Research laboratories and small automation firms put robot arms to work among tools made for people: handles, bottles, switches, boxes. A two-jaw gripper drops or crushes half of these. They need a left robotic hand of human size, with four fingers and a thumb. Each finger must curl on command by itself, and the thumb must both bend and move across the palm.

These buyers run the hand themselves and pay for its repairs. A damaged finger has to be changed on their own bench, with hand tools. The hand works indoors, in dry rooms at 10 to 35 °C. When the arm's emergency stop cuts the supply, the hand must not drop what it holds. When power returns, it must know how its fingers stand without moving them.

The arm ends in a standard face and offers 24 V and an RS-485 bus. The lead must be pluggable with the hand mounted.

About 100 hands a year will be made. The maker is a small robotics firm with milling, turning, printing and assembly of its own. Regional suppliers cover sheet metal, casting, moulding, springs, heat treatment, coatings and electronics.

| Need | Target or limit |
|---|---|
| Force at the pad | 10 N each finger, 15 N thumb |
| Tool held in a full grasp | 3 kg |
| Finger, open to closed, unloaded | 1.3 s at most |
| Thumb, full travel of either movement | 2.5 s at most |
| Arm face to longest fingertip | 260 mm at most |
| Palm without thumb | 105 mm wide, 60 mm thick at most |
| Finger width | 20 mm at most |
| Mass | 750 g at most |
| Arm face | ISO 9409-1-31.5-4-M5 |
| Supply | 24 V, 5 A at most |
| Changing one finger | 20 minutes |
| Selling price | about €8,000 |

---

## What the hand has to do at once

Four fingers that curl alone and a thumb with two movements make six commanded motions. To wrap a handle, each finger needs three joints and the thumb needs three, so fifteen joints share six drives.

The finger segments are 33, 24 and 32 mm long. As the knuckle turns 60°, the middle joint turns about 1.5 times as far and the end joint about 0.8 times. So 10 N on the slanting fingertip pad asks for 10 N × (72 + 1.5 × 43 + 0.8 × 22) mm ≈ 1.5 N m at the knuckle on average. Fully curled, the middle joint turns 2.9 times as fast as the knuckle, and the same force asks for 10 N × (37 + 2.9 × 47) mm ≈ 1.7 N m. The thumb's 15 N asks for 15 N × (96 + 16) mm ≈ 1.7 N m at its base.

## Where six motors fit

| Choice | Taken | Rejected, and why |
|---|---|---|
| Finger motors | In the palm, one behind each finger | In the fingers: a 12 × 41 mm motor is longer than a 33 mm segment, and fifteen drives break the price |
| Power to the joints | Rigid links | Tendons: they stretch, and the owner would have to re-tension them |
| Reduction at the knuckle | Screw and nut | Worm wheel: at a 6 mm radius, 1.6 N m puts 267 N on its teeth; a 9 mm nut spreads 229 N over some 13 turns of thread |
| Holding without power | Sliding screw | Ball screw: it runs back, so it needs a brake |
| Covers | Printed nylon | Moulded: five moulds to pay off over 100 hands a year |

A finger drive and its motor reach 46.5 + 41 = 87.5 mm behind the knuckle. The shortest room, behind the little finger, is 92.5 mm up to the neck. The fingers stand 19.5 mm apart.

The thumb's bending drive lies along its 80 mm first segment. The swing drive lies across the palm, on the other side of the frame.

## One drive, two gear ratios

Every drive is a 24 V coreless gear motor, an M4 × 0.7 screw and a bronze nut in a closed aluminium cradle. The cradle's rail and beam take the side load and tilt that the links put on the nut. Ball thrust bearings on both sides of the end wall keep thrust off the motor.

| | Finger | Thumb |
|---|---|---|
| Reduction | 25:1 | 44:1 |
| Screw force, rated / current limit | 229 / 341 N | 267 / 360 N |
| Joint torque needed | up to about 1.7 N m | about 1.7 N m |
| Joint torque at the shortest lever, rated / limit | 1.6 / 2.4 N m | 1.6 / 2.2 N m |

The finger's screw force is 0.082 N m × 2π × 0.31 / 0.7 mm = 229 N. With 44:1, a finger's nut would move at 5.5 mm/s and take 1.9 s for its 10.6 mm. With 25:1 it takes 1.1 s. The thumb needs the force more than the speed.

The thread's lead angle is 3.6° against a friction angle of about 8°, so the screw holds with the motor off. A slide potentiometer beside each nut gives its position at switch-on.

## Curling three joints from one nut

The nut pulls two 28 mm links on a 9.5 mm crank under the first segment. A crossed coupler from the knuckle block turns the middle segment, and a second one turns the tip.

The first coupler carries some 24 times the pad force near either end of its travel. Its eye section is 2 × 1.04 × 2.5 = 5.2 mm². A knock of 80 N at the pad therefore gives 80 × 24 / 5.2 = 370 MPa, which is why it is of tempered steel.

Joint pins run in bronze bushes; all but the thumb's two turned base pins are hardened dowels. Ten springs hold pins and threads against one flank, so an idle finger does not rattle.

## A thumb that comes from the side

The seat straddles a post on the palm frame and swings through 68°. The thumb bends 60° on the seat. Two short links push on forked horns, which hold each pin on both sides of its link. Two long couplers bend the thumb's end joint.

The thumb meets a finger from the side. All of the finger's nose below a 30° seat is therefore rubber, shoulders included, and a pinch is rubber on rubber.

## Bolting on through a narrow wrist

The arm's screws lie on a 31.5 mm circle, under the neck. The empty flange is bolted on first. The neck then slides in, clocked by a pin, and three cone-point screws draw its shoulder tight.

Each screw draws with about 340 N. On a ring of 24 mm mean radius, the joint stays shut up to 3 × 340 × 24 / 2 ≈ 12 N m. Four fingers at 10 N, 0.2 m out, give 8 N m.

## Materials and processes for a hundred hands

| Pieces | Material | Process | What it asks of the shape |
|---|---|---|---|
| Palm frame, knuckle blocks, drive frames, finger segments, tip bones, thumb mount, seat, shell and knuckle | 7075-T6 | Milled; most anodised or painted | Round inside corners |
| Wrist, fingertips, thumb tip | 6061-T6 | Milled; wrist also turned and polished; tips left bare | Pockets open to one end |
| Drive links, couplers, bending links | 42CrMo4 | Laser cut, reamed | Flat plates |
| Swing link, nut keeper | Phosphor bronze | Laser cut; holes reamed or drilled | Flat plates |
| Nuts | Phosphor bronze | Milled, tapped | Plain blocks; the thumb's two have bosses |
| Bushes | Phosphor bronze | Turned, reamed | Flange at one end |
| Lead screws, thumb stub pins | 42CrMo4 | Turned | Round, with cross holes or end threads |
| Coupler rivet | C10C | Turned, riveted in place | Soft shouldered ends |
| Covers | PA12 | Printed, painted | Lugs and bosses at no extra tooling |
| Pads | NBR | Flat ones cut, tip pads moulded | Bonded flat faces |
| Controller board | FR4 | Etched, reflowed | 46 × 68 mm, between motors and back cover |

Motors, potentiometers, bearings, springs, dowels, screws and connectors are bought.

## Power and moving leads

At their current limits the motors draw 4 × 0.55 + 2 × 0.33 = 2.9 A. A 2 A time-lag fuse bears that for the half second before a stalled motor is switched off.

One round socket in the neck, on the little finger's side, carries supply and bus. It leans towards the arm, clear of the thumb. The thumb's leads are clamped under its cover, slide through a bush in the seat, and hang in a 34 mm loop. The full swing uses 14 mm of it.

## Building and repairing

Each finger is built as a module with its drive. The swing drive and thumb go on the palm frame first, then the fingers, neck and board. The back cover follows, then the swing spring and the palm cover.

A finger is held by two M2 screws and a dowel and has one plug. To change it, the owner takes off both covers, unhooking the swing spring on the way, and then the board, which lies over the motors. A scratched fingertip shell comes off its bone by two 1 mm spring pins.

## Verdict on each target

| Target | Result |
|---|---|
| 10 N finger, 15 N thumb | To be tested; by calculation about rated current, with the current limit in reserve |
| 3 kg grasp | To be tested; 30 N over four fingers is 7.5 N each. An upright handle hangs on friction alone: 30 N / (2 × 4 × 10 N) = 0.38 before any acceleration, so the pads' friction has to be measured and the arm's acceleration added |
| Finger 1.3 s | Met by calculation, 1.1 s |
| Thumb 2.5 s | Met by calculation: swing 1.9 s, bend 1.4 s |
| 260 mm reach | Met, 231 mm |
| Palm 105 × 60 mm | Met, about 94 × 50 mm with its pad |
| Finger 20 mm | Met, 17.4 mm |
| 750 g | To be tested; budget 560 g, while a sum of the pieces comes nearer 640 g |
| Arm face | Met, four 5.5 mm holes on a 31.5 mm circle, a 5 mm dowel hole and a 20 mm spigot |
| 24 V, 5 A | Met, 2.9 A for the motors |
| Dry rooms, 10 to 35 °C | Not shown; the motors' heat in the closed palm at 35 °C has to be worked out for repeated grips |
| Grip held without power | Met by calculation, 3.6° against 8° |
| Position known at switch-on | Met, absolute sensors |
| Lead pluggable on the arm | Met, socket in the neck's flank |
| Finger change in 20 minutes | To be tested |
| €8,000 | Not costed; six drives of one pattern, printed covers and flat links serve it, but a priced parts list must come before release |

These weak spots stay open until the buyers have answered on them:

- There is no clutch. A knock of about 590 N × 8.8 mm / 172 mm = 30 N on the pad of a curled finger reaches the thrust bearing's static rating, so the arm must limit contact force. If a buyer's arm can't, the drive needs a clutch or a stronger bearing.
- The springs are light. Play opens at an estimated 0.3 N on a pad.
- Fingers do not spread, and thumb and finger pads never lie face to face.
- Grip force is judged from motor current, since the tips have no touch sensors.
- The joints are open, which suits dry rooms only.

design.py (build123d, millimetres) builds the pieces and their assembly, and ends with product, the parts list, where each made piece names the folder of its shop programs. Its other words: bodies: what moves as one, the first standing still; joins: how the copies of a body hold; joints: a tree, each at 0 in the pose drawn; flexible: thin and springy; loops: pins that close a linkage; couples: gears, screws, belts and cables; springs: their two ends; cables: drawn only; order: each copy with the way it comes from, and how far; show: about six seconds of the product at work; stands: false if it is held, hung or bolted down; mounted: what a wall, door or bench holds; yearly: how many are made in a year; spec: the ratings, loads, sizes and flows of such a product; drives: what moves each axis; tools: tool points with their payload. Part 1 of 4:

FILE: design.py
"""Five-finger dexterous hand, left: fifteen joints, moved through rigid links by six lead-screw drives."""

import math
from collections import defaultdict, namedtuple
from functools import cache

from build123d import *


X, Y, Z = Vector(1, 0, 0), Vector(0, 1, 0), Vector(0, 0, 1)

# A hole from the point "at", the way "into". kind: drill, ream or tap. sink: the diameter of its 90 degree lead-in or countersink, with far at both ends.
Bore = namedtuple("Bore", "at into d depth kind sink blind far", defaults=("drill", 0, False, False))
PITCH = {1.6: 0.35, 2: 0.4, 3: 0.5, 4: 0.7, 6: 1}  # ISO metric coarse


def polar(radius, angle, about=(0, 0)):
    return about[0] + radius * math.cos(math.radians(angle)), about[1] + radius * math.sin(math.radians(angle))


def heading(a, b):
    return math.degrees(math.atan2(b[1] - a[1], b[0] - a[0]))


# ---------------------------------------------------------------- pivots
PIN, THUMB_PIN, KNUCKLE_PIN, SWING_PIN, TIP_PIN = 2, 2.5, 3, 4, 1  # hardened m6 dowel pins; the fingertip's are ISO 8752 spring pins
RUN = 0.02  # a hole that turns on a pin is reamed so much larger
PRESS = 0.01  # and one that grips a pin so much smaller: with the pin's own oversize, as much as the thinnest eye bears
STUB_PRESS = 0.02  # the thumb's turned base pins have no oversize and nothing else keeps them in, so they need a tighter hole
SLIP, CLOSE_SLIP = 0.05, 0.03  # round a dowel that only locates, and round those that fix the hand on its wrist
LEAD_IN = 0.6  # a 0.3 chamfer, on the diameter
# A bush is pressed into an H7 seat up to its flange, which takes the side thrust. Its bore then closes by 0.015, and still clears an m6 pin by 0.015 or more
Bush = namedtuple("Bush", "pin seat length flange_d flange")
BUSH_PRESS, BUSH_RUN, BUSH_LEAD, BUSH_FLANGE = 0.02, 0.04, 0.15, 0.4
FINGER_BUSH, THUMB_BUSH = Bush(PIN, 3, 3.5, 4.2, BUSH_FLANGE), Bush(THUMB_PIN, 4, 3, 5.5, BUSH_FLANGE)
# A grip puts 400 N on a knuckle and up to 600 N on the thumb's swing axis, too much for ball bearings of their size
KNUCKLE_BUSH, BASE_BUSH, SWING_BUSH = Bush(KNUCKLE_PIN, 4, 2, 4.8, 2.05), Bush(KNUCKLE_PIN, 4.5, 1.8, 6, BUSH_FLANGE), Bush(SWING_PIN, 5.5, 4.5, 7.5, BUSH_FLANGE)
SIDE_GAP, LINK_GAP, PRINT_GAP = BUSH_FLANGE + 0.05, 0.15, 0.25  # beside a hub, a flat link and a printed cover
SINK_16, SINK_2 = 3.1, 4.6  # countersinks for M1.6 and for ISO 10642 M2 socket screws

# ---------------------------------------------------------------- springs
# They hold every pin and thread against one flank, so that the play does not show at the pad.
# In any attitude they outweigh a finger, and the bent thumb up to 70 degrees of swing, which takes in every pinch.
# At full stroke the hooks bear less than half of the wire's strength, and the torsion springs 55%.
Coil = namedtuple("Coil", "wire outer turns tension shank", defaults=(0, 0))  # tension: newtons wound in; shank: the straight wire before the first hook
KNUCKLE_SPRING, THUMB_SPRING, SWING_SPRING = Coil(0.55, 3.2, 30, 4, 7), Coil(0.6, 4, 54, 4), Coil(0.7, 5.5, 25, 3.5)  # they pull with 5 to 11, 6 to 11 and 5 to 13 N
TIP_SPRING, TIP_SPRING_LEGS, TIP_SPRING_WIND = Coil(0.7, 5.5, 6), (9.8, 7.3), 42  # its legs, and how far it is wound up in the open finger: 19 to 39 N mm
WIRE_E, WIRE_G = 206000, 81500  # music wire, MPa
POST_HEAD, POST_NECK = 1, (1, 0.8)  # DIN 1469 grooved pins, 2 mm, carry the hooks; the neck's diameter and width
HOOK_IN, HOOK_ARC = POST_HEAD + POST_NECK[1] / 2, (-15, 275)  # from a post's end to its hook; where the hook's arc begins, and its sweep

# ---------------------------------------------------------------- drive
# Its frame: x along the screw from the gear motor's face, y away from the rail that it is screwed down by.
MOTOR_D, MOTOR_PILOT_D, MOTOR_PILOT_L, MOTOR_SCREW_Z = 12, 6.5, 0.5, 5
SHAFT_D, SHAFT_L, SHAFT_FLAT = 3, 4, 1
# An F3-8M (590 N static) lies on each side of the cradle's wall. A lock nut sets the pair free of play, so the motor takes no thrust
THRUST_BORE, THRUST_D, THRUST_W, THRUST_SHIM = 3, 8, 3.5, 0.3  # the shim ring widens the screw's shoulder
LOCK_NUT = (5.5, 1.5)  # across flats and height
# The screw's journal runs in a wrapped bush in that wall
WRAPPED_BUSH_BORE = 3  # shaft diameter
WRAPPED_BUSH_OD = 4.5  # housing bore
WRAPPED_BUSH_L = 3  # length
WRAPPED_BUSH_WALL = 0.75  # wall thickness
WRAPPED_BUSH_CH = 0.5  # length of the 20 degree lead-in outside
SCREW_D, SCREW_HUB_D, SCREW_RELIEF_D, SCREW_RELIEF_L = 4, 6, 3.1, 1.2
SCREW_HUB_X, SCREW_THREAD_X, SCREW_SHOULDER_X, SCREW_TAIL_X, SCREW_END_X = 0.7, 5.8, 26.6, 36.3, 39.2
SCREW_JOURNAL_D, SCREW_SOCKET_L, SET_SCREW_X, SET_SCREW_L, SET_SCREW_TURN = 2.98, 3.4, 3, 2, 42
NUT_L, NUT_TOP, NUT_SOLE, NUT_HALF, NUT_PIN, GUIDE_GAP = 9, 3.7, -6, 3.25, (6.7, -3.7), 0.04
# The nut slides between the cradle's rail and its beam, which take the links' side load and tilt off the screw
RAIL_Y, BEAM_Y, THRUST_WALL_X = NUT_SOLE - GUIDE_GAP, NUT_TOP + GUIDE_GAP, SCREW_SHOULDER_X + THRUST_SHIM + THRUST_W
THRUST_WALL_T, THRUST_BAY_Y, CRADLE_CORNER = 3.2, 5.2, 1.1
CRADLE_HALF, CRADLE_TOP, CRADLE_SOLE, CRADLE_L = 3.4, 6.9, -9, THRUST_WALL_X + THRUST_WALL_T
FLANGE_T, FLANGE_HALF, FLANGE_EAR_Y = 2, 6.6, 4.2
FRAME_SCREWS_X = (6, 21.5, 28.5)  # the thumb takes the first two, the palm frame the outer two
POT_X, POT_Y, POT_T, POT_SLOT, POT_SCREWS = (4.6, 26.2), (0.5, CRADLE_TOP), 1.8, (8.9, 23.4), ((7, 5.2), (23.8, 5.2))  # on the beam's flank
POT_LEVER_D, POT_LEVER_AT = 1.4, (NUT_L / 2, 2.1)
LINK_L, LINK_T, LINK_EYE, LINK_BAR = 28, 1.5, 2.2, 3.2
LINK_Z = CRADLE_HALF + LINK_GAP
BRONZE_T = 2  # a link that carries a drive's whole force alone is of bearing bronze, so thick
# Coreless 24 V motors in two lengths, behind two planetary stages. The greased screw's lead angle is 3.6 degrees and its friction angle 8, so it holds with the motor off.
MOTOR_RPM, MOTOR_NM_PER_AMP, GEAR_EFFICIENCY, SCREW_EFFICIENCY = 20800, 0.011, 0.81, 0.31
Motor = namedtuple("Motor", "piece length grams ratio ohms millihenries rated_amps most_amps")  # most_amps: the current at which its bridge chops
FINGER_MOTOR, THUMB_MOTOR = Motor("Finger motor", 41, 21, 25, 17, 0.4, 0.37, 0.55), Motor("Thumb motor", 35, 17, 44, 34, 0.5, 0.245, 0.33)
Gearing = namedtuple("Gearing", "motor linkage_efficiency")
FINGER_GEARING, BASE_GEARING, SWING_GEARING = Gearing(FINGER_MOTOR, 0.78), Gearing(THUMB_MOTOR, 0.88), Gearing(THUMB_MOTOR, 0.82)

# ---------------------------------------------------------------- fingers
# A segment's frame: x along it from its joint, y towards its back, z towards the thumb.
FINGERS = ("index", "middle", "ring", "little")
FINGER_PITCH, KNUCKLE_Y = 19.5, 9
KNUCKLES_X = (-139, -144, -143, -137.5)
FINGER_POSE = (20, 29.5, 36.5, 41)  # each proximal segment, off the wrist axis
FINGER_OPEN, FINGER_RANGE = 13, 60
PROXIMAL_L, MIDDLE_L, TIP_L = 33, 24, 32
DRIVE_AT = (-46.5, 8.5)  # the gear motor's face, from the knuckle
BLOCK_FRONT, BLOCK_TOP, BLOCK_NECK, BLOCK_CORNER, BARREL_R = 2, 16.5, 8.8, 3, 4.2
BLOCK_SLOT_X = -2.5
BLOCK_WINDOW = ((-6, 6, 1.6), (-4, 7.8, 1.6), (-6, 11.3, 1.6))
BARREL_RINGS, BARREL_RING_R, BARREL_RING_Z = ((3.6, 5.55), (8.2, 1.3)), 1, 2.25  # a shallow round groove on each side of the slot: the ends of its axis
BLOCK_HOLES = ((-0.2, 8.5), (-0.2, 13.5))
BLOCK_SCREWS_X, BLOCK_DOWEL_X = (-32.5, -9.5), -21
BLOCK_POST, PROXIMAL_POST, KNUCKLE_SPRING_Z = polar(4.2, 68), (28.4, 3.9), -3.8  # the knuckle spring's hooks
CRANK = polar(9.5, -70)  # the drive pin, on the proximal segment
ANCHOR = polar(5.3, 2.5)  # the first coupler's pin in the block
FIRST_END = polar(3.2, -68)  # its pin in the middle segment
SECOND_START = polar(3.8, 74, (PROXIMAL_L, 0))  # the second coupler's pin in the proximal segment
SECOND_END = polar(5, -73)  # its pin in the tip bone
FIRST_L = math.dist(polar(math.hypot(*ANCHOR), heading((0, 0), ANCHOR) + FINGER_OPEN), (PROXIMAL_L + FIRST_END[0], FIRST_END[1]))
SECOND_L = math.dist(SECOND_START, (PROXIMAL_L + MIDDLE_L + SECOND_END[0], SECOND_END[1]))
FIRST_T, FIRST_EYE, FIRST_BAR = 2.5, 2.05, 2.3  # the first coupler carries 24 times the force at the pad; its eyes bear a knock of 80 N there at 370 MPa
COUPLER_EYE, COUPLER_SLOT, SECOND_BOW, PUNCH_D = 1.9, FIRST_T + 0.2, (4.2, 2.4, 1.3), 1
CROWN, BACK_CORNER, SEAM = 1.1, 3, 0.2
CHANNEL_HALF, ROOF_Y, BAY_HALF, BAY_Y = 5.5, 6.5, 7.1, 5.2  # the channel, and the wider bay that its cover shuts
PROXIMAL_HALF, PROXIMAL_BACK = 8.7, (7.9, 8.6)
KNUCKLE_EAR_R, LUG_R, LUG_HALF, PROXIMAL_EAR_R = 4, 2.4, 7.2, 5.6
PROXIMAL_SCREW, ACCESS_W = (17, -2.2), 2.3
MIDDLE_HALF, MIDDLE_BACK, MIDDLE_EAR_R, MIDDLE_HUB_R = 8.5, (8.6, 7.9), 5.2, 2.6
MIDDLE_BAY_X, MIDDLE_NOTCH, MIDDLE_NOTCH_Y = (6.6, 18.3), (1.4, 4.6), 5
MIDDLE_SCREW = (10, -2)
BONE_HALF, BONE_HUB_R, TANG_Y, TANG_END, BONE_SLOT_X, TANG_GROOVE_Y = 4.5, 3.6, (-1.5, 4.5), 17, 4.7, 1.2
TIP_SPRING_BAY = (2.55, -3)  # half width and floor
TIP_PINS = ((8, 2.5), (14.5, 2.5))
TIP_ROWS = ((1, -6, 8, 8.3, 3), (9, -6, 7.8, 8.1, 2.9), (17, -5.8, 7.5, 7.9, 2.7), (24.5, -5.3, 7, 7.6, 2.4))  # x, palm side, back, half width, fullness
TIP_HEEL, TIP_NOTCH = ((5.4, 1.5), (1.7, 8.5)), (3.6, 4.8)
TIP_POCKET_HALF, TIP_RELIEF_R = BONE_HALF + 0.03, 1.6  # the tang's pocket, and the reliefs in its corners
TIP_HOLLOW = (23, 4.5, 2.6)  # the hollow beyond the tang: its end, half width, half height
# The thumb comes at a finger from the side. So all of the nose under a slanting seat is rubber, its shoulders too, and stands proud of the metal: in a pinch, rubber meets rubber
TIP_PAD_AT, TIP_PAD_SLOPE, TIP_PAD_RIM, TIP_PAD_H = (26.5, -0.9), 30, 0.6, 4.6
PAD_STUD = (3.5, 1.5)  # diameter and length; it places the pad and takes its side load off the glue
INNER_T, INNER_LUG, PAD_T, PAD_RIM, PAD_RUNOUT = 1.1, (4, 2), 1, 0.8, 4.1  # lug: its length, and its gap from the middle
PROXIMAL_BAY_X, PROXIMAL_PAD_X, MIDDLE_COVER_X = (9, 26.3), (8.5, 27.5), (8, 17.8)
EAR_SEAM = (0.2, 128, 112)  # the seam round each ear: depth, first angle, sweep
PROXIMAL_NOTCH = (4, 6)  # how far it reaches, half width

# ---------------------------------------------------------------- thumb
# The swing frame: x along the swing axis, y out of the palm, z towards the little finger.
SWING_AT, SWING_SLANT = (-60.5, 18.5, 5.3), 20
SWING_POSE, SWING_RANGE = 30, (27, 95)  # out of the palm's plane
SEAT_RISE, SEAT_SKEW, SWING_CRANK_R, SWING_CRANK_LEAD = 18, 18, 9, 12
SWING_LINK_L, SWING_CRANK_PIN, SWING_CRANK_EYE, SWING_NUT_PIN = 19, 3, 2.9, (NUT_L / 2, NUT_PIN[1])
THUMB_POSE, THUMB_RANGE = 60, (4, 64)  # off the swing axis
POST_X, POST_R = (4, 16), 4.8
MOUNT_FOOT, MOUNT_SCREWS, MOUNT_DOWELS = (18, 3.5), ((6.5, 10), (13.5, 10), (10, 15)), ((6, 15), (14, 15))
SEAT_EAR_T, SEAT_HALF, SEAT_BAR_Y, SEAT_SOLE = POST_X[0] - SIDE_GAP, 4.5, (6.5, 9.5), -3.6
SEAT_HOOK, SEAT_ARM, PLATE_HOOK = (-3.1, 4, 7), (1.9, 9.5), (-50, 14.1, -26.5)  # the swing spring's hooks; its arm's underside and reach
SEAT_FRONT = POST_X[1] + SIDE_GAP + SEAT_EAR_T
THUMB_LINK_T, THUMB_COUPLER_T, THUMB_GAP, BENDING_LINK_L, BEND_DRIVE_AT = 1.2, 1, 0.1, 12.5, (27.7, 5)
# Each horn is a fork that holds its pin on both sides of the bending link. Its inner leaf passes outside the thrust bearings, and ends behind the potentiometer
FORK_Z, FORK_LEAF, FORK_GAP, FORK_FRONT, FORK_ROOT_Y, FORK_CORNER = THRUST_D / 2 + THUMB_GAP, 1, 0.05, -4.3, -5.5, 1.5
FORK_SLOT = (FORK_Z + FORK_LEAF, FORK_Z + FORK_LEAF + THUMB_LINK_T + 2 * FORK_GAP)
FORK_FLOOR, FORK_SLANT = 3.85, 23  # the slot's floor, from the base pivot, lies along the link of the folded thumb
BENDING_LINK_Z, NUT_BOSS_R = FORK_SLOT[0] + FORK_GAP, 2.2  # the nut's bosses reach out to the links, and space them
THUMB_POCKET_HALF, THUMB_POCKET_Y, THUMB_VAULT = 8.75, 11.8, (30.5, 62, 8, 17)  # vault: from, to, half width, height
THUMB_CROWN = (38, 57, 5, 18.6)  # the same for the hollow in the middle of its roof
ROOT_BAY_X, ROOT_BAY_HALF = 7, 9  # the pocket is wider at the base pivot, so that its bushes' flanges pass the couplers
CHEEK_Z, CHEEK_R, CHEEK_HUB_R = (FORK_Z + FORK_CORNER, ROOT_BAY_HALF - SIDE_GAP), 4.2, 3.3
HORN_Z, HORN_R, HORN_PIN, HORN_EYE = FORK_SLOT[1] + FORK_LEAF, 2.9, 3, 2.5
HORN_COLLAR, HORN_COLLAR_EYE = 3.5, 2.7  # the pin's collar stops it on the horn, the shell keeps it in, and the coupler turns on it
HORN = polar(8, 88)  # the horn's pin, from the base pivot along the thumb as it stands; the couplers stay 30 degrees off their dead centre
COUPLER_Z = HORN_Z + THUMB_GAP
RIVET_TAIL, RIVET_HOLE, RIVET_HEAD = 1.8, 1.85, (2.7, 0.6)  # the couplers are riveted against the shoulders of their pin in the tip
LEAD_EYE_X, LEAD_EYE_SLANT, LEAD_EYE_D, LEAD_THROAT = -1.3, 30, 3.1, 1  # the thumb's leads snap into this eye in the seat, which points along the open thumb
LEAD_BUSH = (2.36, 3.18, 5.5)  # a length of 1/8 inch nylon tube slides along them into the eye: bore, outside, length
LEAD_LOOP = (((-4.5, -1, 1), (0, -0.1, 1)), ((-9, -0.5, 8), (-1, 0, 0)), ((-13.3, 0, 3.5), (0.1, -0.1, -1)))  # points and ways of their slack loop behind the seat
LEAD_CLAMP_X, LEAD_SQUEEZE = (12, 15), 0.1  # a tongue of the thumb's cover presses them against the drive frame's beam
# The swing drive's one link lies beside its screw, so its nut has a boss that reaches the link; a lip and a screwed-on keeper straddle the rail and take the yaw
SWING_BOSS_TOP, SWING_BOSS_Z = -1.6, 6.8
SLIPPER_X, SLIPPER_Y, SLIPPER_HALF = (-1.5, NUT_L + 1.5), (-8, -4.8), CRADLE_HALF + GUIDE_GAP
KEEPER_TOP, KEEPER_SCREWS = -1.8, ((1.7, -4.2), (NUT_L - 1.7, -4.2))
SWING_RECESS = 0.7
SWING_DRIVE_AT = (SEAT_FRONT + BRONZE_T + 2 * LINK_GAP + SWING_BOSS_Z, 1.8, -3.3)
THUMB_JOINT = (80, 4.5)
THUMB_HALF, THUMB_CORNER, THUMB_SOLE = 12.2, 8.5, -5.2
THUMB_BACK = ((15.5, 16), (45, 20.6), (69.7, 18.8))
THUMB_MOUTH = ((64.2, -5.2), (68.6, 5.5), (69.7, 15))
ROOT_HALF, ROOT_TOP, ROOT_CORNER, ROOT_EAR_X = 10.8, 17.3, 6, -1
ROOT_BACK = ((15.5, 15.6, 0), (12.4, 15.1, 2.1), (3, 14.4, 2))
ROOT_WINDOW, ROOT_NICHE = ((12.8, 11, 1.05), (12.8, 14, 1.05), (11.2, 13.3, 1.05)), ((10.1, 13.9), 15.1)
ROOT_SEAMS, ROOT_SEAM = (((13.3, 4), (13.3, 10.5)), ((10.8, 13), (4.5, 13))), (1, 0.6)  # from the window, round the root's hub; width and depth
MOTOR_BAY_X, COUPLER_BAY_X, YOKE_BAY_X = 17, 29, 35  # where the pocket widens and deepens
ROOF_HOOK, DISTAL_HOOK, SPRING_WAY_HALF = (33.5, 14.8), (-5.8, 8.2), 2.2  # the thumb spring's hooks, and its way over the motor
YOKE_WAY_Y, YOKE_SADDLE, DISTAL_WAY_Y = 10.5, (8, 5.1), 10.8  # that way's floor in the knuckle, the saddle under it (underside, half width), and its roof in the tip
ROOF_T, ROOF_SINKS = 2.5, (2.2, 1.5)  # the back under its two screws' heads, and how far above them the countersinks begin
THUMB_SHELL_SCREWS = ((64.3, 7.4), (63.4, 2.2))
THUMB_COVER_SCREW, THUMB_FOOT_SCREW_X = (22.5, -2.8), 57.5
YOKE_HALF, YOKE_X, YOKE_Y, YOKE_BRIDGE = 10.8, (61, 66.3), (0, 13.5), (68.3, 11.4)  # the shell's screws end 0.4 inside its cheeks
YOKE_WALL_X, YOKE_FOOT, YOKE_HUB_R = 63.7, (55, -1.8), 3.6
THUMB_COVER_X, THUMB_COVER_SOLE = (16, 60), (-6.6, -7.7, -6.4)
DISTAL_L, DISTAL_HEEL_X = 31, -9.2
DISTAL_ROWS = ((-10, -10.5, 13, 9.9, 3), (-2, -10.5, 11.6, 9.9, 3), (7, -10.4, 10.1, 9.7, 2.9), (15, -9, 9, 9.3, 2.7), (23, -7, 7.9, 8.4, 2.4))
DISTAL_PIN = (-1.1, -8)
DISTAL_SKIRT = ((-1.1, -8, 3.3), (-2, 2.5, -7.2))
DISTAL_HOLLOW = (-3.9, 9.3, HORN_Z + 0.2, 4)  # its floor, top, half width, corner
DISTAL_SLOT_X, DISTAL_SLOT_TOP, DISTAL_BORE_X, DISTAL_BORE_Y = 4.2, 7.8, 23.5, (-4.6, 6.5)
POST_SPOT_D, POST_SPOT_Z = 3, 8.2  # the spring post's hole starts on a spot face in the sloping flank
THUMB_PAD_AT, THUMB_PAD_SLOPE, THUMB_PAD = (18, -6.9), 11, (20, 13, 2)
THUMB_COUPLER_EYE = 2.9
THUMB_COUPLER_HOLLOW = (-74.5, -2, -4)  # clears the base pivot's hub
THUMB_COUPLER_BACK = ((-4.3, -0.8, -4.5), (-15, -0.6, 4))
THUMB_COUPLER_HEEL = ((-13.7, -1.9, -1.6), (-10, -4.7, 2.1), (-2.6, -0.2, 10.7))

# ---------------------------------------------------------------- palm and wrist
# The hand's frame: x from the fingertips to the flange face at 0, y out of the palm, z towards the thumb.
AXIS_HEIGHT = 46.1
RIM_D, RIM_T, WRIST_D, WRIST_L, WRIST_BORE_D, WRIST_FILLET = 60, 4, 52, 26.5, 45, 3
# The mounting face is the tool's side of ISO 9409-1-31.5-4-M5, the largest whose screw heads pass the wrist's bore: four clearance holes, a 5 H7 dowel hole and a 20 h7 spigot.
# The empty flange is bolted to the arm with M5 x 10; then the hand's neck slides into it, clocked by a pin in a keyway, up to its shoulder.
# Three ISO 4027 cone-point screws, evenly spaced, bear on one flank of their seats and so draw the shoulder tight, with about 340 N each at 0.4 N m: it stays shut up to 12 N m.
# Two are in the tube. The third, under the back of the wrist, screws outward from the spigot, and its key goes in through a hole opposite
MOUNT_CIRCLE, MOUNT_HOLE, MOUNT_DOWEL, CENTRING_D, CENTRING_L, CENTRING_BORE, WRIST_FLOOR = 31.5, 5.5, 5, 19.99, 2.5, 16, 3
WRIST_RELIEF_D, WRIST_RELIEF_X, FLOOR_WINDOW, FLOOR_WINDOW_R = 49.8, -19, 9, 15  # the tube is thinner behind the neck's spigot; the arm's flange covers the windows
FACE_RELIEF, FACE_RELIEF_DEPTH = (21, 28.5), 0.8  # the mounting face is relieved between these radii, outside the standard's 40 mm seat
RIM_CHAMFER, WRIST_BEAD, SPIGOT_LEAD = 0.4, 1, 0.4
WRIST_SCREW_X, WRIST_SCREW_ANGLES, WRIST_KEY_ANGLE = -22.7, (60, 180, 300), 0  # in degrees from the top
WRIST_SCREW, WRIST_DRAW, SEAT_PILOT, WRIST_ACCESS_D = (4, 5, 1), 0.2, (1.5, 1.6), 4.5  # thread, length and point; how far the seats lie off the screws; their pilot's diameter and depth
SPIGOT_D, SPIGOT_BORE_R, WRIST_KEY_OUT = WRIST_BORE_D - SLIP, 21, 1.3
BORE_SAG = 0.15  # how far a bore curves in across one of these holes
ZERO_LINE, ZERO_GROOVE = (-6, -22, 18), (1, 0.2)  # from, to, angle from the top; width, depth
COLLAR_D, SPIGOT_X, NECK_X = 50, -19, (-29, -45)
# x, and how far the section has become round: where it narrows to the collar, and where it widens to it; and how far it swells under the socket
NECK_BLEND = ((-45, 0, 0, 0), (-44.4, 0.03, 0.09, 0), (-43.8, 0.13, 0.18, 0), (-42.8, 0.3, 0.32, 0), (-41.2, 0.5, 0.5, 0.4), (-39, 0.7, 0.7, 1.5), (-36.5, 0.84, 0.84, 2.1), (-34, 0.93, 0.93, 1.9),
              (-31.5, 0.98, 0.98, 0.9), (-29, 1, 1, 0))
NECK_SWELL = (16, 34)  # the swelling is full so many degrees to each side of the socket, and runs out at so many
NECK_SEAM = (0.6, 49.2)  # the groove before the collar: width, diameter
NECK_CUP_R, NECK_CUP_BACK, NECK_CUP_SOLE, NECK_BOSS_R = 23.2, -19, 22, 4
# The hollow follows the flare in steps: depth, spans of y and z, corner
NECK_STEPS = ((1, (-18, 23.5), (-30, 30), 12), (2.2, (NECK_CUP_BACK, 23), (-29.3, 29), 15), (3.5, (NECK_CUP_BACK, 22), (-28.5, 27.5), 15), (5, (NECK_CUP_BACK, 22), (-27.6, 26.5), 17),
              (7, (NECK_CUP_BACK, 22), (-26.5, 26), 19.5), (9.5, (NECK_CUP_BACK, 22), (-24.8, 24.5), 19.5))
NECK_WEB, NECK_WINDOWS = 2.5, ((0, 0, 15), (14.5, 0, 11), (-14.5, 0, 11), (-8.5, 13.5, 8), (-9.5, -12.5, 10))  # y, z and diameter
# The GX12 panel socket lies in the neck's flank on the little finger's side, and leans towards the arm: its plug is clear of the thumb, the grasp and the wrist
GX_AT, GX_SLANT, GX_HOLE, GX_PANEL = (-36.3, 0, -28.4), 30, 12.2, 2.5  # the middle of its nut's seat
GX_SEAT_D, GX_BED = 18.5, (8, 10.7, 3.1)  # room for a box spanner; the flat under its flange: reach, half width, corner
GX_D, GX_FRONT, GX_BACK, GX_FLANGE_D, GX_BORE, GX_PINS_D, GX_CUP, GX_NUT = 12, 9.5, 6.5, 15, 9.6, 5.4, 3.5, 14
# x, back, palm side, half width towards the thumb and towards the little finger
PALM_ROWS = ((-149, -8.5, 20, 45.3, 41.6), (-135, -11.8, 22.5, 46.2, 42.8), (-118, -16, 25.5, 46.9, 44.3), (-100, -19.6, 29.7, 47.2, 45.5), (-80, -21.6, 29.7, 47.3, 46.2), (-63, -21.6, 28.6, 46.4, 45.6),
             (-52, -21, 27.4, 43.9, 43.5), (-45, -20.2, 26, 40, 40))
# A section, from the middle of the back round to the middle of the palm: share of the depth, share of the half width on the thumb's side and on the other
PALM_SECTION = ((0, 0, 0), (0.001, 0.3, 0.3), (0.007, 0.55, 0.55), (0.034, 0.73, 0.73), (0.088, 0.86, 0.86), (0.18, 0.955, 0.955), (0.31, 0.995, 0.995), (0.47, 0.975, 0.995), (0.64, 0.91, 0.97),
                (0.8, 0.835, 0.93), (0.93, 0.77, 0.86), (0.988, 0.64, 0.7), (1, 0.32, 0.36), (1, 0, 0))
FACET, FACET_TILT = ((-125, -15.1), (-85, -19.6), (-43, -20)), -0.8
FRONT_RIM, FRONT_AXIS = ((-147, -14), (-134, 1.5), (-119, 32)), (170, 18)  # the rim's side view, and the axis (x, z) that it curves about
COVER_WALL, COVER_PARTING, FRONT_WALL_Y, RIM_FILLET = 1.2, 10.5, 15.5, 1
RIM_TABS, RIM_TAB_Y, RIM_TAB_HALF = ((-141.6, FINGER_PITCH), (-141.2, 0), (-139.7, -FINGER_PITCH)), (-9.8, -6), (4.2, 1.7)  # under the rim, between the knuckles: x and z; root and tip
THUMB_OPENING = ((-40, -3), (-40, 55), (-103.5, 55), (-83, -1), (-78.5, -9), (-54, -9))  # x, z
PALM_PAD_Y, PALM_PAD_AT, PALM_PAD = 28.4, (-80, -21), (46, 18, 6)
GRASP_FACET, GRASP_PAD = ((-118.5, 24.8), (-104.3, PALM_PAD_Y)), (14.5, 56, 4)  # the slope before the knuckles, which a grasped handle bears on, and its pad
PALM_POSTS, PALM_POST_D = ((-113, 0), (-103, 0), (-97, -20), (-63, -23)), 3.5  # they and the swing drive's beam take a grasp from the cover to the frame
PLATE_Y, RIB_X, RIB_Y, RIB_W, BOSS_D = (9.5, 12), (-117.5, -56.8, -47.3), 1.2, 3, 5.5  # the ribs run from between the knuckle blocks, and bend in to the lugs
FINGER_DOWEL_Y, THUMB_DOWEL_Y = 10, 12.5  # the middles of the dowels that stand out of the plate
PLATE_HALF, PLATE_FRONT_X, PLATE_WAIST_X, LINK_SLOT_W, LINK_SLOT_X, TONGUE_X = 38, -125, -46, 3.2, -26.5, -5.5
FRAME_LUG_L, FRAME_LUG_Z, FRAME_LUG_Y, FRAME_LUG_HALF = 9, 12.2, (0, 8), 3.3
NECK_DOWEL_DEPTH = 3.5  # a dowel stands between each lug's two screws
PLATE_WINDOWS = (((-89, 28.5), (-59, 28.5), 10), ((-96, -28.5), (-65, -28.5), 10), ((-72, 11), (-62.5, 9.5), 8), ((-54, -8.5), (-42, 0), 8), ((-42, 0), (-28, 0), 11), ((-103, -10.5), (-93, -10.5), 9),
                 ((-103.5, 7), (-103.5, 11), 8))  # slots: from, to, width
GROMMET_AT, GROMMET_HOLE, GROMMET_PANEL, GROMMET_BORE, GROMMET_D, GROMMET_LIP = (-53, 9.5), 5, 1.5, 3, 8, 1.5  # the thumb's leads pass here
TIE_BUNDLE, TIE_STRAP, TIE_HEAD = 2.3, (2.5, 1), (5, 4.7, 3.6)
TIE_Y = PLATE_Y[0] - GROMMET_LIP - TIE_HEAD[1] / 2
BACK_SCREWS = ((-121, FINGER_PITCH), (-121, -FINGER_PITCH), (-48.6, FINGER_PITCH), (-48.6, -FINGER_PITCH))  # x, z
PALM_SCREWS = ((-113, FINGER_PITCH), (-113, -FINGER_PITCH), (-56, -29))
STANDOFF_L, STANDOFFS = 8, [(x, z) for x in (-104, -76) for z in (FINGER_PITCH, -FINGER_PITCH)]
STANDOFF_STUD, STANDOFF_TAP, PLUG_OUT, LEAD_D = 3, 5, 2, 1.1
BOARD_X, BOARD_HALF, BOARD_T, BOARD_CORNER, BOARD_HOLE = (-110, -64), 34, 1.2, 1, 2.2
SOCKETS_Z, SOCKET, MAIN_SOCKET = (29.4, 11.6, -20.5, -29.4, -11.6, 20.5), (4.3, 7, 2.9), (7.6, 12, 2)  # depth, width, height
SOCKET_X = (BOARD_X[1] - BOARD_X[0]) / 2 - 0.8  # their mouths, from the middle of the board


# ---------------------------------------------------------------- linkages
def meet(a, reach_a, b, reach_b, side):
    """The joint of two bars that turn about a and b, left (1) or right (-1) of the line from a to b."""
    apart = math.dist(a, b)
    return polar(reach_a, heading(a, b) + side * math.degrees(math.acos((reach_a**2 + apart**2 - reach_b**2) / (2 * reach_a * apart))), a)


def carried(point, angle, joint=(0, 0)):
    """Where a point of a segment lies, with the segment at that angle and its joint there."""
    return polar(math.hypot(*point), heading((0, 0), point) + angle, joint)


def follower(joint, pin, anchor, length):
    """The angle of a segment whose pin, on the palm side of its joint, a coupler ties to the anchor."""
    return heading(joint, meet(joint, math.hypot(*pin), anchor, length, 1)) - heading((0, 0), pin)


def laid(at, angle):
    return Pos(*at) * Rot(0, 0, angle)


def finger_linkage(bend):
    """Every link of a finger in its knuckle block's frame, with the proximal segment bent so far."""
    crank, middle_joint, second_start = (carried(p, -bend) for p in (CRANK, (PROXIMAL_L, 0), SECOND_START))
    middle = follower(middle_joint, FIRST_END, ANCHOR, FIRST_L)
    end_joint = polar(MIDDLE_L, middle, middle_joint)
    tip = follower(end_joint, SECOND_END, second_start, SECOND_L)
    pin_y = DRIVE_AT[1] + NUT_PIN[1]
    nut_pin = (crank[0] - math.sqrt(LINK_L**2 - (pin_y - crank[1]) ** 2), pin_y)
    return {"block": Pos(), "drive": Pos(*DRIVE_AT), "nut": Pos(nut_pin[0] - NUT_PIN[0], DRIVE_AT[1]), "link": laid(nut_pin, heading(nut_pin, crank)),
            "proximal": Rot(0, 0, -bend), "middle": laid(middle_joint, middle), "tip": laid(end_joint, tip),
            "first": laid(ANCHOR, heading(ANCHOR, carried(FIRST_END, middle, middle_joint))), "second": laid(second_start, heading(second_start, carried(SECOND_END, tip, end_joint)))}


def swing_crank(swing):
    """The crank pin (y, z) in the swing frame; it points at the palm frame near the middle of the range."""
    return polar(SWING_CRANK_R, 180 + SWING_CRANK_LEAD + swing - sum(SWING_RANGE) / 2)


def swing_linkage(swing):
    """The swing drive, its link and the seat in the swing frame."""
    drive = Pos(*SWING_DRIVE_AT) * Rot(0, 90, 0)
    y, z = swing_crank(swing)
    crank = (SWING_DRIVE_AT[2] - z, y - SWING_DRIVE_AT[1])
    nut_pin = (crank[0] + math.sqrt(SWING_LINK_L**2 - (SWING_NUT_PIN[1] - crank[1]) ** 2), SWING_NUT_PIN[1])
    return {"mount": Pos(), "drive": drive, "nut": drive * Pos(nut_pin[0] - SWING_NUT_PIN[0], 0), "link": drive * laid(nut_pin, heading(nut_pin, crank)), "seat": Rot(swing - 90, 0, 0)}


THUMB_PIVOT = Rot(0, -SEAT_SKEW, 0) * Pos(0, SEAT_RISE)  # in the seat's frame
THUMB_ANCHOR = (HORN[0] - THUMB_JOINT[0], HORN[1] - THUMB_JOINT[1])  # the horn's pin, from the end joint


def thumb_linkage(angle):
    """Every link of the thumb in the seat's frame, with the thumb at that angle to the swing axis."""
    thumb = THUMB_PIVOT * Rot(0, 0, angle)
    horn = carried(HORN, THUMB_POSE - angle)
    distal = follower(THUMB_JOINT, DISTAL_PIN, horn, math.dist(THUMB_ANCHOR, DISTAL_PIN))
    pin = carried(DISTAL_PIN, distal, THUMB_JOINT)
    pin_y = BEND_DRIVE_AT[1] - NUT_PIN[1]
    nut_pin = (horn[0] + math.sqrt(BENDING_LINK_L**2 - (pin_y - horn[1]) ** 2), pin_y)
    return {"proximal": thumb, "drive": thumb * laid(BEND_DRIVE_AT, 180), "nut": thumb * laid((nut_pin[0] + NUT_PIN[0], BEND_DRIVE_AT[1]), 180), "link": thumb * laid(nut_pin, heading(nut_pin, horn)),
            "distal": thumb * laid(THUMB_JOINT, distal), "coupler": thumb * laid(pin, heading(horn, pin) - heading(THUMB_ANCHOR, DISTAL_PIN)) * Pos(-DISTAL_PIN[0], -DISTAL_PIN[1])}


def levers(linkage, span, steps=20):
    """How far a drive's nut moves for one radian of its joint, step by step through the range."""
    poses = [linkage(span[0] + (span[1] - span[0]) * k / steps) for k in range(steps + 1)]
    nuts = [(pose["drive"].inverse() * pose["nut"]).position.X for pose in poses]
    return [abs(b - a) * steps / math.radians(span[1] - span[0]) for a, b in zip(nuts, nuts[1:])]


FINGERS_Z = [FINGER_PITCH * (1.5 - k) for k in range(4)]
KNUCKLES = [Pos(x, KNUCKLE_Y, z) * Rot(0, 0, 180) for x, z in zip(KNUCKLES_X, FINGERS_Z)]
SWING = Pos(*SWING_AT) * Rot(0, 180 - SWING_SLANT, 0)
GRASP = laid([(a + b) / 2 for a, b in zip(*GRASP_FACET)], heading(*GRASP_FACET))
GX = Pos(*GX_AT) * Rot(0, 180 - GX_SLANT, 0)  # z points out along the plug, and x towards the fingers
BOARD = Pos(sum(BOARD_X) / 2, RIB_Y - STANDOFF_L, 0) * Rot(90, 0, 0)


def spot(frame, x=0, y=0, z=0):
    return (frame * Pos(x, y, z)).position


def way(frame, direction):
    return spot(frame, *direction) - frame.position


# ---------------------------------------------------------------- features that many pieces share
def belt(*wheels):
    """The face inside a belt laid anticlockwise round circles (x, y, r); a negative r is a hollow, and 0 a sharp corner."""
    runs = []
    for a, b in zip(wheels, wheels[1:] + wheels[:1]):
        along = heading(a, b) + math.degrees(math.asin((a[2] - b[2]) / math.dist(a[:2], b[:2])))
        runs.append((polar(a[2], along - 90, a), polar(b[2], along - 90, b), along))
    with BuildSketch() as face:
        with BuildLine():
            for (start, end, along), following in zip(runs, runs[1:] + runs[:1]):
                Line(start, end)
                if math.dist(end, following[0]) > 1e-6:
                    TangentArc(end, following[0], tangent=polar(1, along))
        make_face()
    return face.sketch


def oblong(x, y, corner=0):
    """A rectangle over the spans x and y, with round corners."""
    (x0, x1), (y0, y1) = sorted(x), sorted(y)
    return belt((x0 + corner, y0 + corner, corner), (x1 - corner, y0 + corner, corner), (x1 - corner, y1 - corner, corner), (x0 + corner, y1 - corner, corner))


def rounded(points, corner):
    with BuildSketch() as face:
        Polygon(*points, align=None)
        if corner:
            fillet(face.vertices(), corner)
    return face.sketch


def disc(at, radius):
    with BuildSketch() as face:
        with Locations(at):
            Circle(radius)
    return face.sketch


SIDE = Plane.XY  # a side view: x, y, and z through it
PLAN = Plane(origin=(0, 0, 0), x_dir=X, z_dir=-Y)  # a plan: x, z, and y through it
END = Plane.YZ  # an end view: y, z, and x through it


def prism(view, sketch, span, mode=Mode.ADD, frame=Pos()):
    """Extrudes a sketch through a view, over the span of the third coordinate."""
    through = Y if view is PLAN else view.z_dir
    extrude(frame * Pos(through * min(span)) * view.location * sketch, amount=max(span) - min(span), dir=way(frame, through), mode=mode)


def both(half):
    return -half, half


def sides(inner, outer):
    return (inner, outer), (-outer, -inner)


def pilot(d, kind):
    """The drill for a hole that is then tapped or reamed."""
    return round({"drill": d, "ream": round((d - 0.15) * 20) / 20, "tap": d - PITCH.get(d, 0)}[kind], 2)


def run_out(d, kind):
    """How far that drill goes on past a blind thread or fit."""
    return {"drill": 0, "ream": 0.6, "tap": 2 * PITCH.get(d, 0)}[kind]


def drill(bores):
    """Cuts the holes. A thread is drawn at its major diameter."""
    patterns, base = defaultdict(list), (Align.CENTER, Align.CENTER, Align.MIN)
    for bore in bores:
        patterns[bore[2:]].append(Plane(origin=bore.at, z_dir=bore.into))
    for (d, depth, kind, sink, blind, far), places in patterns.items():
        with Locations(*places):
            Cylinder(d / 2, depth, align=base, mode=Mode.SUBTRACT)
            if sink:
                Cone(sink / 2, d / 2, (sink - d) / 2, align=base, mode=Mode.SUBTRACT)
            if far:
                with Locations((0, 0, depth - (sink - d) / 2)):
                    Cone(d / 2, sink / 2, (sink - d) / 2, align=base, mode=Mode.SUBTRACT)
            if blind and kind != "drill":
                Cylinder(pilot(d, kind) / 2, depth + run_out(d, kind), align=base, mode=Mode.SUBTRACT)


def across(at, half, d, kind="ream", sink=0):
    """A hole right through a piece that is twice half thick."""
    return Bore((*at, half), -Z, d, 2 * half, kind, sink, far=bool(sink))


def gripping(at, half, d, sink=0):
    """The same, for a pin that is pressed in."""
    return across(at, half, round(d - PRESS, 2), sink=sink)


def bush_seat(at, half, bush):
    """The same, for a bush from each side. The lead-in leaves a land for the flange."""
    return across(at, half, bush.seat, sink=bush.seat + LEAD_IN / 2)


def from_sides(at, half, d, depth, sink):
    return [Bore((*at, side * half), -side * Z, d, depth, "drill", sink) for side in (1, -1)]


def turned_round(bore):
    """The same through hole, from its other end."""
    return bore._replace(at=tuple(Vector(bore.at) + bore.into * bore.depth), into=-bore.into)


def moved(bores, frame):
    return [bore._replace(at=tuple(spot(frame, *bore.at)), into=way(frame, bore.into)) for bore in bores]


def even(rows, count):
    """Rows at even steps, on curves that pass through the given ones and never overshoot them."""
    steps = [math.hypot(b[0] - a[0], max(abs(v - u) for u, v in zip(a[1:4], b[1:4]))) for a, b in zip(rows, rows[1:])]
    rates = [[(v - u) / step for u, v in zip(a, b)] for a, b, step in zip(rows, rows[1:], steps)]
    slopes = [rates[0], *([2 * p * q / (p + q) if p * q > 0 else 0 for p, q in zip(a, b)] for a, b in zip(rates, rates[1:])), rates[-1]]
    spaced = []
    for i in range(count):
        run, k = i * sum(steps) / (count - 1), 0
        while k < len(steps) - 1 and run > steps[k]:
            run, k = run - steps[k], k + 1
        t, step = run / steps[k], steps[k]
        spaced.append([(1 + 2 * t) * (1 - t) ** 2 * a + t * (1 - t) ** 2 * step * p + t * t * (3 - 2 * t) * b + t * t * (t - 1) * step * q for a, b, p, q in zip(rows[k], rows[k + 1], slopes[k], slopes[k + 1])])
    return spaced


def lofted(sections):
    """A smooth solid through closed curves, each given by its points."""
    return Solid.make_loft([Wire([Edge.make_spline([Vector(p) for p in points], periodic=True, parameters=list(range(len(points) + 1)))]) for points in sections])


def oval(x, low, high, half, fullness, count=24):
    """Points round a section across x, from the palm side. Fullness 2 is an ellipse, 3 nearly a rounded box."""
    turns = [polar(1, 180 + 360 * k / count) for k in range(count)]
    reach = [(abs(c) ** fullness + abs(s) ** fullness) ** (-1 / fullness) for c, s in turns]
    return [(x, (low + high) / 2 + r * c * (high - low) / 2, r * s * half) for r, (c, s) in zip(reach, turns)]


def tip_skin(rows, length):
    """A tapering tip through its rows, closed by a dome."""
    x, low, high, half, fullness = rows[-1]
    middle, dome = (low + high) / 2, []
    for angle in (20, 38, 54, 68, 80):
        shrink, ahead = polar(1, angle)
        dome.append((x + (length - x) * ahead, middle + (low - middle) * shrink, middle + (high - middle) * shrink, half * shrink, 2 + (fullness - 2) * shrink))
    return lofted([oval(*row) for row in even([*rows, *dome], 20)])


def pad_frame(at, slope):
    return laid(at, slope) * Rot(90, 0, 0)


def pad_seat(at, slope, pad):
    """The side view of what is cut from a tip to seat its pad."""
    return laid(at, slope) * oblong((0.5 - pad[0] / 2 - PAD_RUNOUT, pad[0]), (-10, 0), PAD_RUNOUT)


def grip_pad(length, width, height):
    """A domed pad, its bonded face on z = 0."""
    with BuildPart() as pad:
        for shrink in (1, 0.9, 0.78, 0.62, 0.43, 0.22):
            with BuildSketch(Plane.XY.offset(height - (height - PAD_RIM) * shrink**3)):
                Ellipse(shrink * length / 2, shrink * width / 2)
        loft()
        extrude(pad.faces().sort_by(Axis.Z)[0], amount=PAD_RIM)
    return pad.part


def flat_link(outline, thickness, bores):
    with BuildPart() as link:
        prism(SIDE, outline, both(thickness / 2))
        drill(bores)
    return link.part


def dog_bone(length, eye, bar):
    """The outline of a straight link with an eye at each end."""
    x, y = 2 * eye, bar / 2 + 2 * eye
    return belt((0, 0, eye), (x, -y, -2 * eye), (length - x, -y, -2 * eye), (length, 0, eye), (length - x, y, -2 * eye), (x, y, -2 * eye))


# ---------------------------------------------------------------- the drive's pieces
CRADLE_BORES = [Bore((0, 0, 0), X, MOTOR_PILOT_D, FLANGE_T + CRADLE_CORNER, "ream", MOTOR_PILOT_D + LEAD_IN / 2), *[Bore((0, 0, z), X, 1.8, FLANGE_T) for z in both(MOTOR_SCREW_Z)],
                Bore((THRUST_WALL_X, 0, 0), X, WRAPPED_BUSH_OD, THRUST_WALL_T, "ream", WRAPPED_BUSH_OD + LEAD_IN), *[across(at, CRADLE_HALF, 1.6, "tap") for at in POT_SCREWS]]
RAIL_T = RAIL_Y - CRADLE_SOLE

DRIVE_FRAME_BORES = [*CRADLE_BORES, *[Bore((x, CRADLE_SOLE, 0), Y, 2, RAIL_T, "tap") for x in FRAME_SCREWS_X]]


def cradle(frame):
    """A drive's closed frame: the motor flange, the rail and the beam that guide the nut, and the wall that takes the thrust."""
    prism(SIDE, oblong((0, CRADLE_L), (CRADLE_SOLE, CRADLE_TOP)), both(CRADLE_HALF), frame=frame)
    for start, top in ((FLANGE_T, BEAM_Y), (SCREW_SHOULDER_X, THRUST_BAY_Y)):
        prism(SIDE, oblong((start, THRUST_WALL_X), (RAIL_Y, top), CRADLE_CORNER), both(CRADLE_HALF), Mode.SUBTRACT, frame)
    prism(SIDE, oblong((0, FLANGE_T), both(FLANGE_EAR_Y)), both(FLANGE_HALF), frame=frame)


def make_drive_frame():
    with BuildPart() as frame:
        cradle(Pos())
        drill(DRIVE_FRAME_BORES)
    return frame.part


LEAD_SCREW_PROFILE = [(SCREW_HUB_X, SCREW_HUB_D), (SCREW_THREAD_X, SCREW_HUB_D), (SCREW_THREAD_X, SCREW_RELIEF_D), (SCREW_THREAD_X + SCREW_RELIEF_L, SCREW_RELIEF_D), (SCREW_THREAD_X + SCREW_RELIEF_L, SCREW_D),
                      (SCREW_SHOULDER_X - 0.1, SCREW_D), (SCREW_SHOULDER_X, SCREW_D - 0.2), (SCREW_SHOULDER_X, SCREW_JOURNAL_D), (SCREW_END_X - 0.3, SCREW_JOURNAL_D), (SCREW_END_X, SCREW_JOURNAL_D - 0.6)]  # x, diameter
LEAD_SCREW_BORES = [Bore((SCREW_HUB_X, 0, 0), X, SHAFT_D, SCREW_SOCKET_L, "ream", blind=True), Bore((SET_SCREW_X, 0, SCREW_HUB_D / 2), -Z, 1.6, SCREW_HUB_D, "tap")]


def make_lead_screw():
    with BuildPart() as screw:
        with BuildSketch():
            Polygon((SCREW_END_X, 0), *[(x, d / 2) for x, d in reversed(LEAD_SCREW_PROFILE)], (SCREW_HUB_X, 0), align=None)
        revolve(axis=Axis.X)
        drill(LEAD_SCREW_BORES)
    return screw.part


DRIVE_NUT_BORES = [Bore((0, 0, 0), X, SCREW_D, NUT_L, "tap", SCREW_D + LEAD_IN / 2), across(NUT_PIN, NUT_HALF, PIN + RUN), Bore((*POT_LEVER_AT, NUT_HALF), -Z, POT_LEVER_D + SLIP, 1, blind=True)]


def make_drive_nut():
    with BuildPart() as nut:
        prism(SIDE, oblong((0, NUT_L), (NUT_SOLE, NUT_TOP), 0.5), both(NUT_HALF))
        drill(DRIVE_NUT_BORES)
    return nut.part


THUMB_NUT_BORES = [DRIVE_NUT_BORES[0], across(NUT_PIN, FORK_SLOT[0], PIN + RUN), DRIVE_NUT_BORES[2]]


def make_thumb_nut():
    with BuildPart() as nut:
        prism(SIDE, oblong((0, NUT_L), (NUT_SOLE, NUT_TOP), 0.5), both(NUT_HALF))
        prism(SIDE, disc(NUT_PIN, NUT_BOSS_R), both(FORK_SLOT[0]))
        drill(THUMB_NUT_BORES)
    return nut.part


SWING_NUT_BORES = [DRIVE_NUT_BORES[0], Bore((*SWING_NUT_PIN, SLIPPER_HALF), -Z, PIN + RUN, SWING_BOSS_Z + SLIPPER_HALF, "ream"),
                   Bore((*POT_LEVER_AT, SLIPPER_HALF), -Z, POT_LEVER_D + SLIP, 1.2, blind=True), *[Bore((*at, SLIPPER_HALF), -Z, 1.6, 3.7, "tap", blind=True) for at in KEEPER_SCREWS]]
KEEPER_BORES = [Bore((*at, BRONZE_T / 2), -Z, 1.7, BRONZE_T, "drill", SINK_16) for at in KEEPER_SCREWS]


def make_swing_nut():
    with BuildPart() as nut:
        prism(PLAN, oblong((0, NUT_L), (-NUT_HALF, SLIPPER_HALF)), (NUT_SOLE, NUT_TOP))
        prism(PLAN, oblong((0, NUT_L), (-SWING_BOSS_Z, 0)), (NUT_SOLE, SWING_BOSS_TOP))
        prism(PLAN, oblong(SLIPPER_X, (-SWING_BOSS_Z, SLIPPER_HALF)), SLIPPER_Y)
        prism(PLAN, oblong(SLIPPER_X, both(SLIPPER_HALF)), (SLIPPER_Y[0], NUT_SOLE), Mode.SUBTRACT)
        drill(SWING_NUT_BORES)
    return nut.part


def make_nut_keeper():
    (rear, front), (low, high) = SLIPPER_X, SLIPPER_Y
    return flat_link(rounded([(rear, low), (front, low), (front, high), (NUT_L, KEEPER_TOP), (0, KEEPER_TOP), (rear, high)], 0.5), BRONZE_T, KEEPER_BORES)


SWING_LINK_BORES = [gripping((0, 0), BRONZE_T / 2, PIN), across((SWING_LINK_L, 0), BRONZE_T / 2, SWING_CRANK_PIN + RUN)]


def make_swing_link():
    return flat_link(belt((0, 0, LINK_EYE), (SWING_LINK_L, 0, SWING_CRANK_EYE)), BRONZE_T, SWING_LINK_BORES)


DRIVE_LINK_BORES = [gripping((0, 0), LINK_T / 2, PIN), across((LINK_L, 0), LINK_T / 2, PIN + RUN)]


def make_drive_link():
    return flat_link(dog_bone(LINK_L, LINK_EYE, LINK_BAR), LINK_T, DRIVE_LINK_BORES)


# ---------------------------------------------------------------- a finger's pieces
BLOCK_SOLE = DRIVE_AT[1] + CRADLE_SOLE
BLOCK_BAY_Y = (DRIVE_AT[1] - THRUST_BAY_Y, DRIVE_AT[1] + THRUST_BAY_Y)
KNUCKLE_BLOCK_BORES = [bush_seat((0, 0), CRADLE_HALF, KNUCKLE_BUSH), gripping(ANCHOR, CRADLE_HALF, PIN), *[across(at, CRADLE_HALF, 1, "drill") for at in BLOCK_HOLES], Bore((*BLOCK_POST, -CRADLE_HALF), Z, PIN, 4.2, blind=True),
                       *moved(CRADLE_BORES, Pos(*DRIVE_AT)), *[Bore((x, BLOCK_SOLE, 0), Y, 2, depth, "tap") for x, depth in zip(BLOCK_SCREWS_X, (RAIL_T, BLOCK_BAY_Y[0] - BLOCK_SOLE))],
                       Bore((BLOCK_DOWEL_X, BLOCK_SOLE, 0), Y, PIN + SLIP, RAIL_T, "ream", PIN + LEAD_IN)]


def make_knuckle_block():
    back = DRIVE_AT[0] + THRUST_WALL_X
    with BuildPart() as block:
        cradle(Pos(*DRIVE_AT))
        prism(SIDE, belt((back, BLOCK_SOLE, 0), (-BARREL_R - 1.3, BLOCK_SOLE - 1.6, -1.6), (0, 0, BARREL_R), (*ANCHOR, COUPLER_EYE), (BLOCK_FRONT + 2, BLOCK_NECK - 2, -2),
                         (BLOCK_FRONT - BLOCK_CORNER, BLOCK_TOP - BLOCK_CORNER, BLOCK_CORNER), (back + 1, BLOCK_TOP - 1, 1)), both(CRADLE_HALF))
        prism(SIDE, belt(*BLOCK_WINDOW), both(CRADLE_HALF), Mode.SUBTRACT)
        prism(SIDE, oblong((back + THRUST_WALL_T, BLOCK_WINDOW[0][0]), BLOCK_BAY_Y, CRADLE_CORNER), both(CRADLE_HALF), Mode.SUBTRACT)  # for the outer thrust bearing and the lock nut
        prism(END, oblong((-2 * BARREL_R, BARREL_R + 1), both(COUPLER_SLOT / 2), 1), (BLOCK_SLOT_X, 2 * BARREL_R), Mode.SUBTRACT)  # the first coupler's slot
        for z in both(BARREL_RING_Z):
            with Locations(Pos(0, 0, z) * laid(BARREL_RINGS[0], heading(*BARREL_RINGS)) * Rot(0, 90, 0)):
                Sphere(BARREL_RING_R, mode=Mode.SUBTRACT)
                Cylinder(BARREL_RING_R, math.dist(*BARREL_RINGS), align=(Align.CENTER, Align.CENTER, Align.MIN), mode=Mode.SUBTRACT)
        drill(KNUCKLE_BLOCK_BORES)
    return block.part


def segment_skin(half, back, length):
    """A segment's outside: flat flanks and a crowned back that rises or falls along it."""
    rise = (back[1] - back[0]) / length
    top = back[0] - 10 * rise
    with BuildSketch(END.offset(-10)) as section:
        with BuildLine():
            ThreePointArc((top - CROWN, -half), (top, 0), (top - CROWN, half))
            Polyline((top - CROWN, half), (-15, half), (-15, -half), (top - CROWN, -half))
        make_face()
        fillet(section.vertices().group_by(Axis.X)[-1], BACK_CORNER)
    extrude(section.sketch, amount=length + 20, dir=(1, rise, 0))


def ear_end(length, radius):
    """The front of a segment's side view: a round ear about the next joint, and the back's square edge over it."""
    return (length, 0, radius), (length + 1.5, radius + 1.4, -1.5), (length, 12, 0)


def ear_seams(length, half, radius):
    """The engraved arc that completes each ear's disc."""
    depth, start, sweep = EAR_SEAM
    for side in (1, -1):
        groove = Plane.XZ.location * rounded([(radius - 2 * depth, side * (half + depth)), (radius, side * (half - depth)), (radius + 2 * depth, side * (half + depth))][::side], 0)
        revolve(laid((length, 0), start) * groove, Axis((length, 0, 0), Z), sweep, mode=Mode.SUBTRACT)


PROXIMAL_BORES = [gripping((0, 0), PROXIMAL_HALF, KNUCKLE_PIN, sink=KNUCKLE_PIN + LEAD_IN), gripping((PROXIMAL_L, 0), PROXIMAL_HALF, PIN, sink=3.4), gripping(CRANK, LUG_HALF, PIN),
                  Bore((*PROXIMAL_POST, -PROXIMAL_HALF), Z, PIN, PROXIMAL_HALF - CHANNEL_HALF),
                  Bore((*SECOND_START, PROXIMAL_HALF), -Z, PUNCH_D, 1.6),  # a punch drives the coupler's pin out through this
                  Bore((*SECOND_START, -PROXIMAL_HALF), Z, PIN - PRESS, PROXIMAL_HALF + 7.1, "ream", blind=True), *from_sides(PROXIMAL_SCREW, PROXIMAL_HALF, 1.7, PROXIMAL_HALF - BAY_HALF, SINK_16)]


def make_proximal_segment():
    sole = -PROXIMAL_EAR_R
    with BuildPart() as segment:
        segment_skin(PROXIMAL_HALF, PROXIMAL_BACK, PROXIMAL_L)
        prism(SIDE, belt((0, 0, KNUCKLE_EAR_R), (*CRANK, LUG_R), (CRANK[0] + 4.5, sole - 2, -2), *ear_end(PROXIMAL_L, PROXIMAL_EAR_R), (2.4, 12, 0), (-2.2, 7.8, -4)), both(PROXIMAL_HALF + 1), Mode.INTERSECT)
        for span in sides(LUG_HALF, PROXIMAL_HALF):  # the crank's lugs stand back from the flanks
            prism(SIDE, oblong((-5, 12), (-13, sole)), span, Mode.SUBTRACT)
        prism(PLAN, oblong((-5, PROXIMAL_L + 6), both(CHANNEL_HALF)), (-13, ROOF_Y), Mode.SUBTRACT)
        prism(PLAN, oblong(PROXIMAL_BAY_X, both(BAY_HALF), 1.5), (-13, BAY_Y), Mode.SUBTRACT)
        prism(SIDE, belt(*[(*carried(ANCHOR, bend), ACCESS_W / 2) for bend in (min(FINGER_POSE), max(FINGER_POSE))]), (-PROXIMAL_HALF, 0), Mode.SUBTRACT)  # the anchor pin goes in here
        prism(PLAN, oblong((-5, PROXIMAL_NOTCH[0]), both(PROXIMAL_NOTCH[1]), 3), (ROOF_Y - 1, 12), Mode.SUBTRACT)
        ear_seams(PROXIMAL_L, PROXIMAL_HALF, PROXIMAL_EAR_R)
        drill(PROXIMAL_BORES)
    return segment.part


TONGUE_HALF = CHANNEL_HALF - SIDE_GAP
MIDDLE_BORES = [bush_seat((0, 0), TONGUE_HALF, FINGER_BUSH), gripping(FIRST_END, TONGUE_HALF, PIN), gripping((MIDDLE_L, 0), MIDDLE_HALF, PIN, sink=3.4),
                *from_sides(MIDDLE_SCREW, MIDDLE_HALF, 1.7, MIDDLE_HALF - BAY_HALF, SINK_16)]
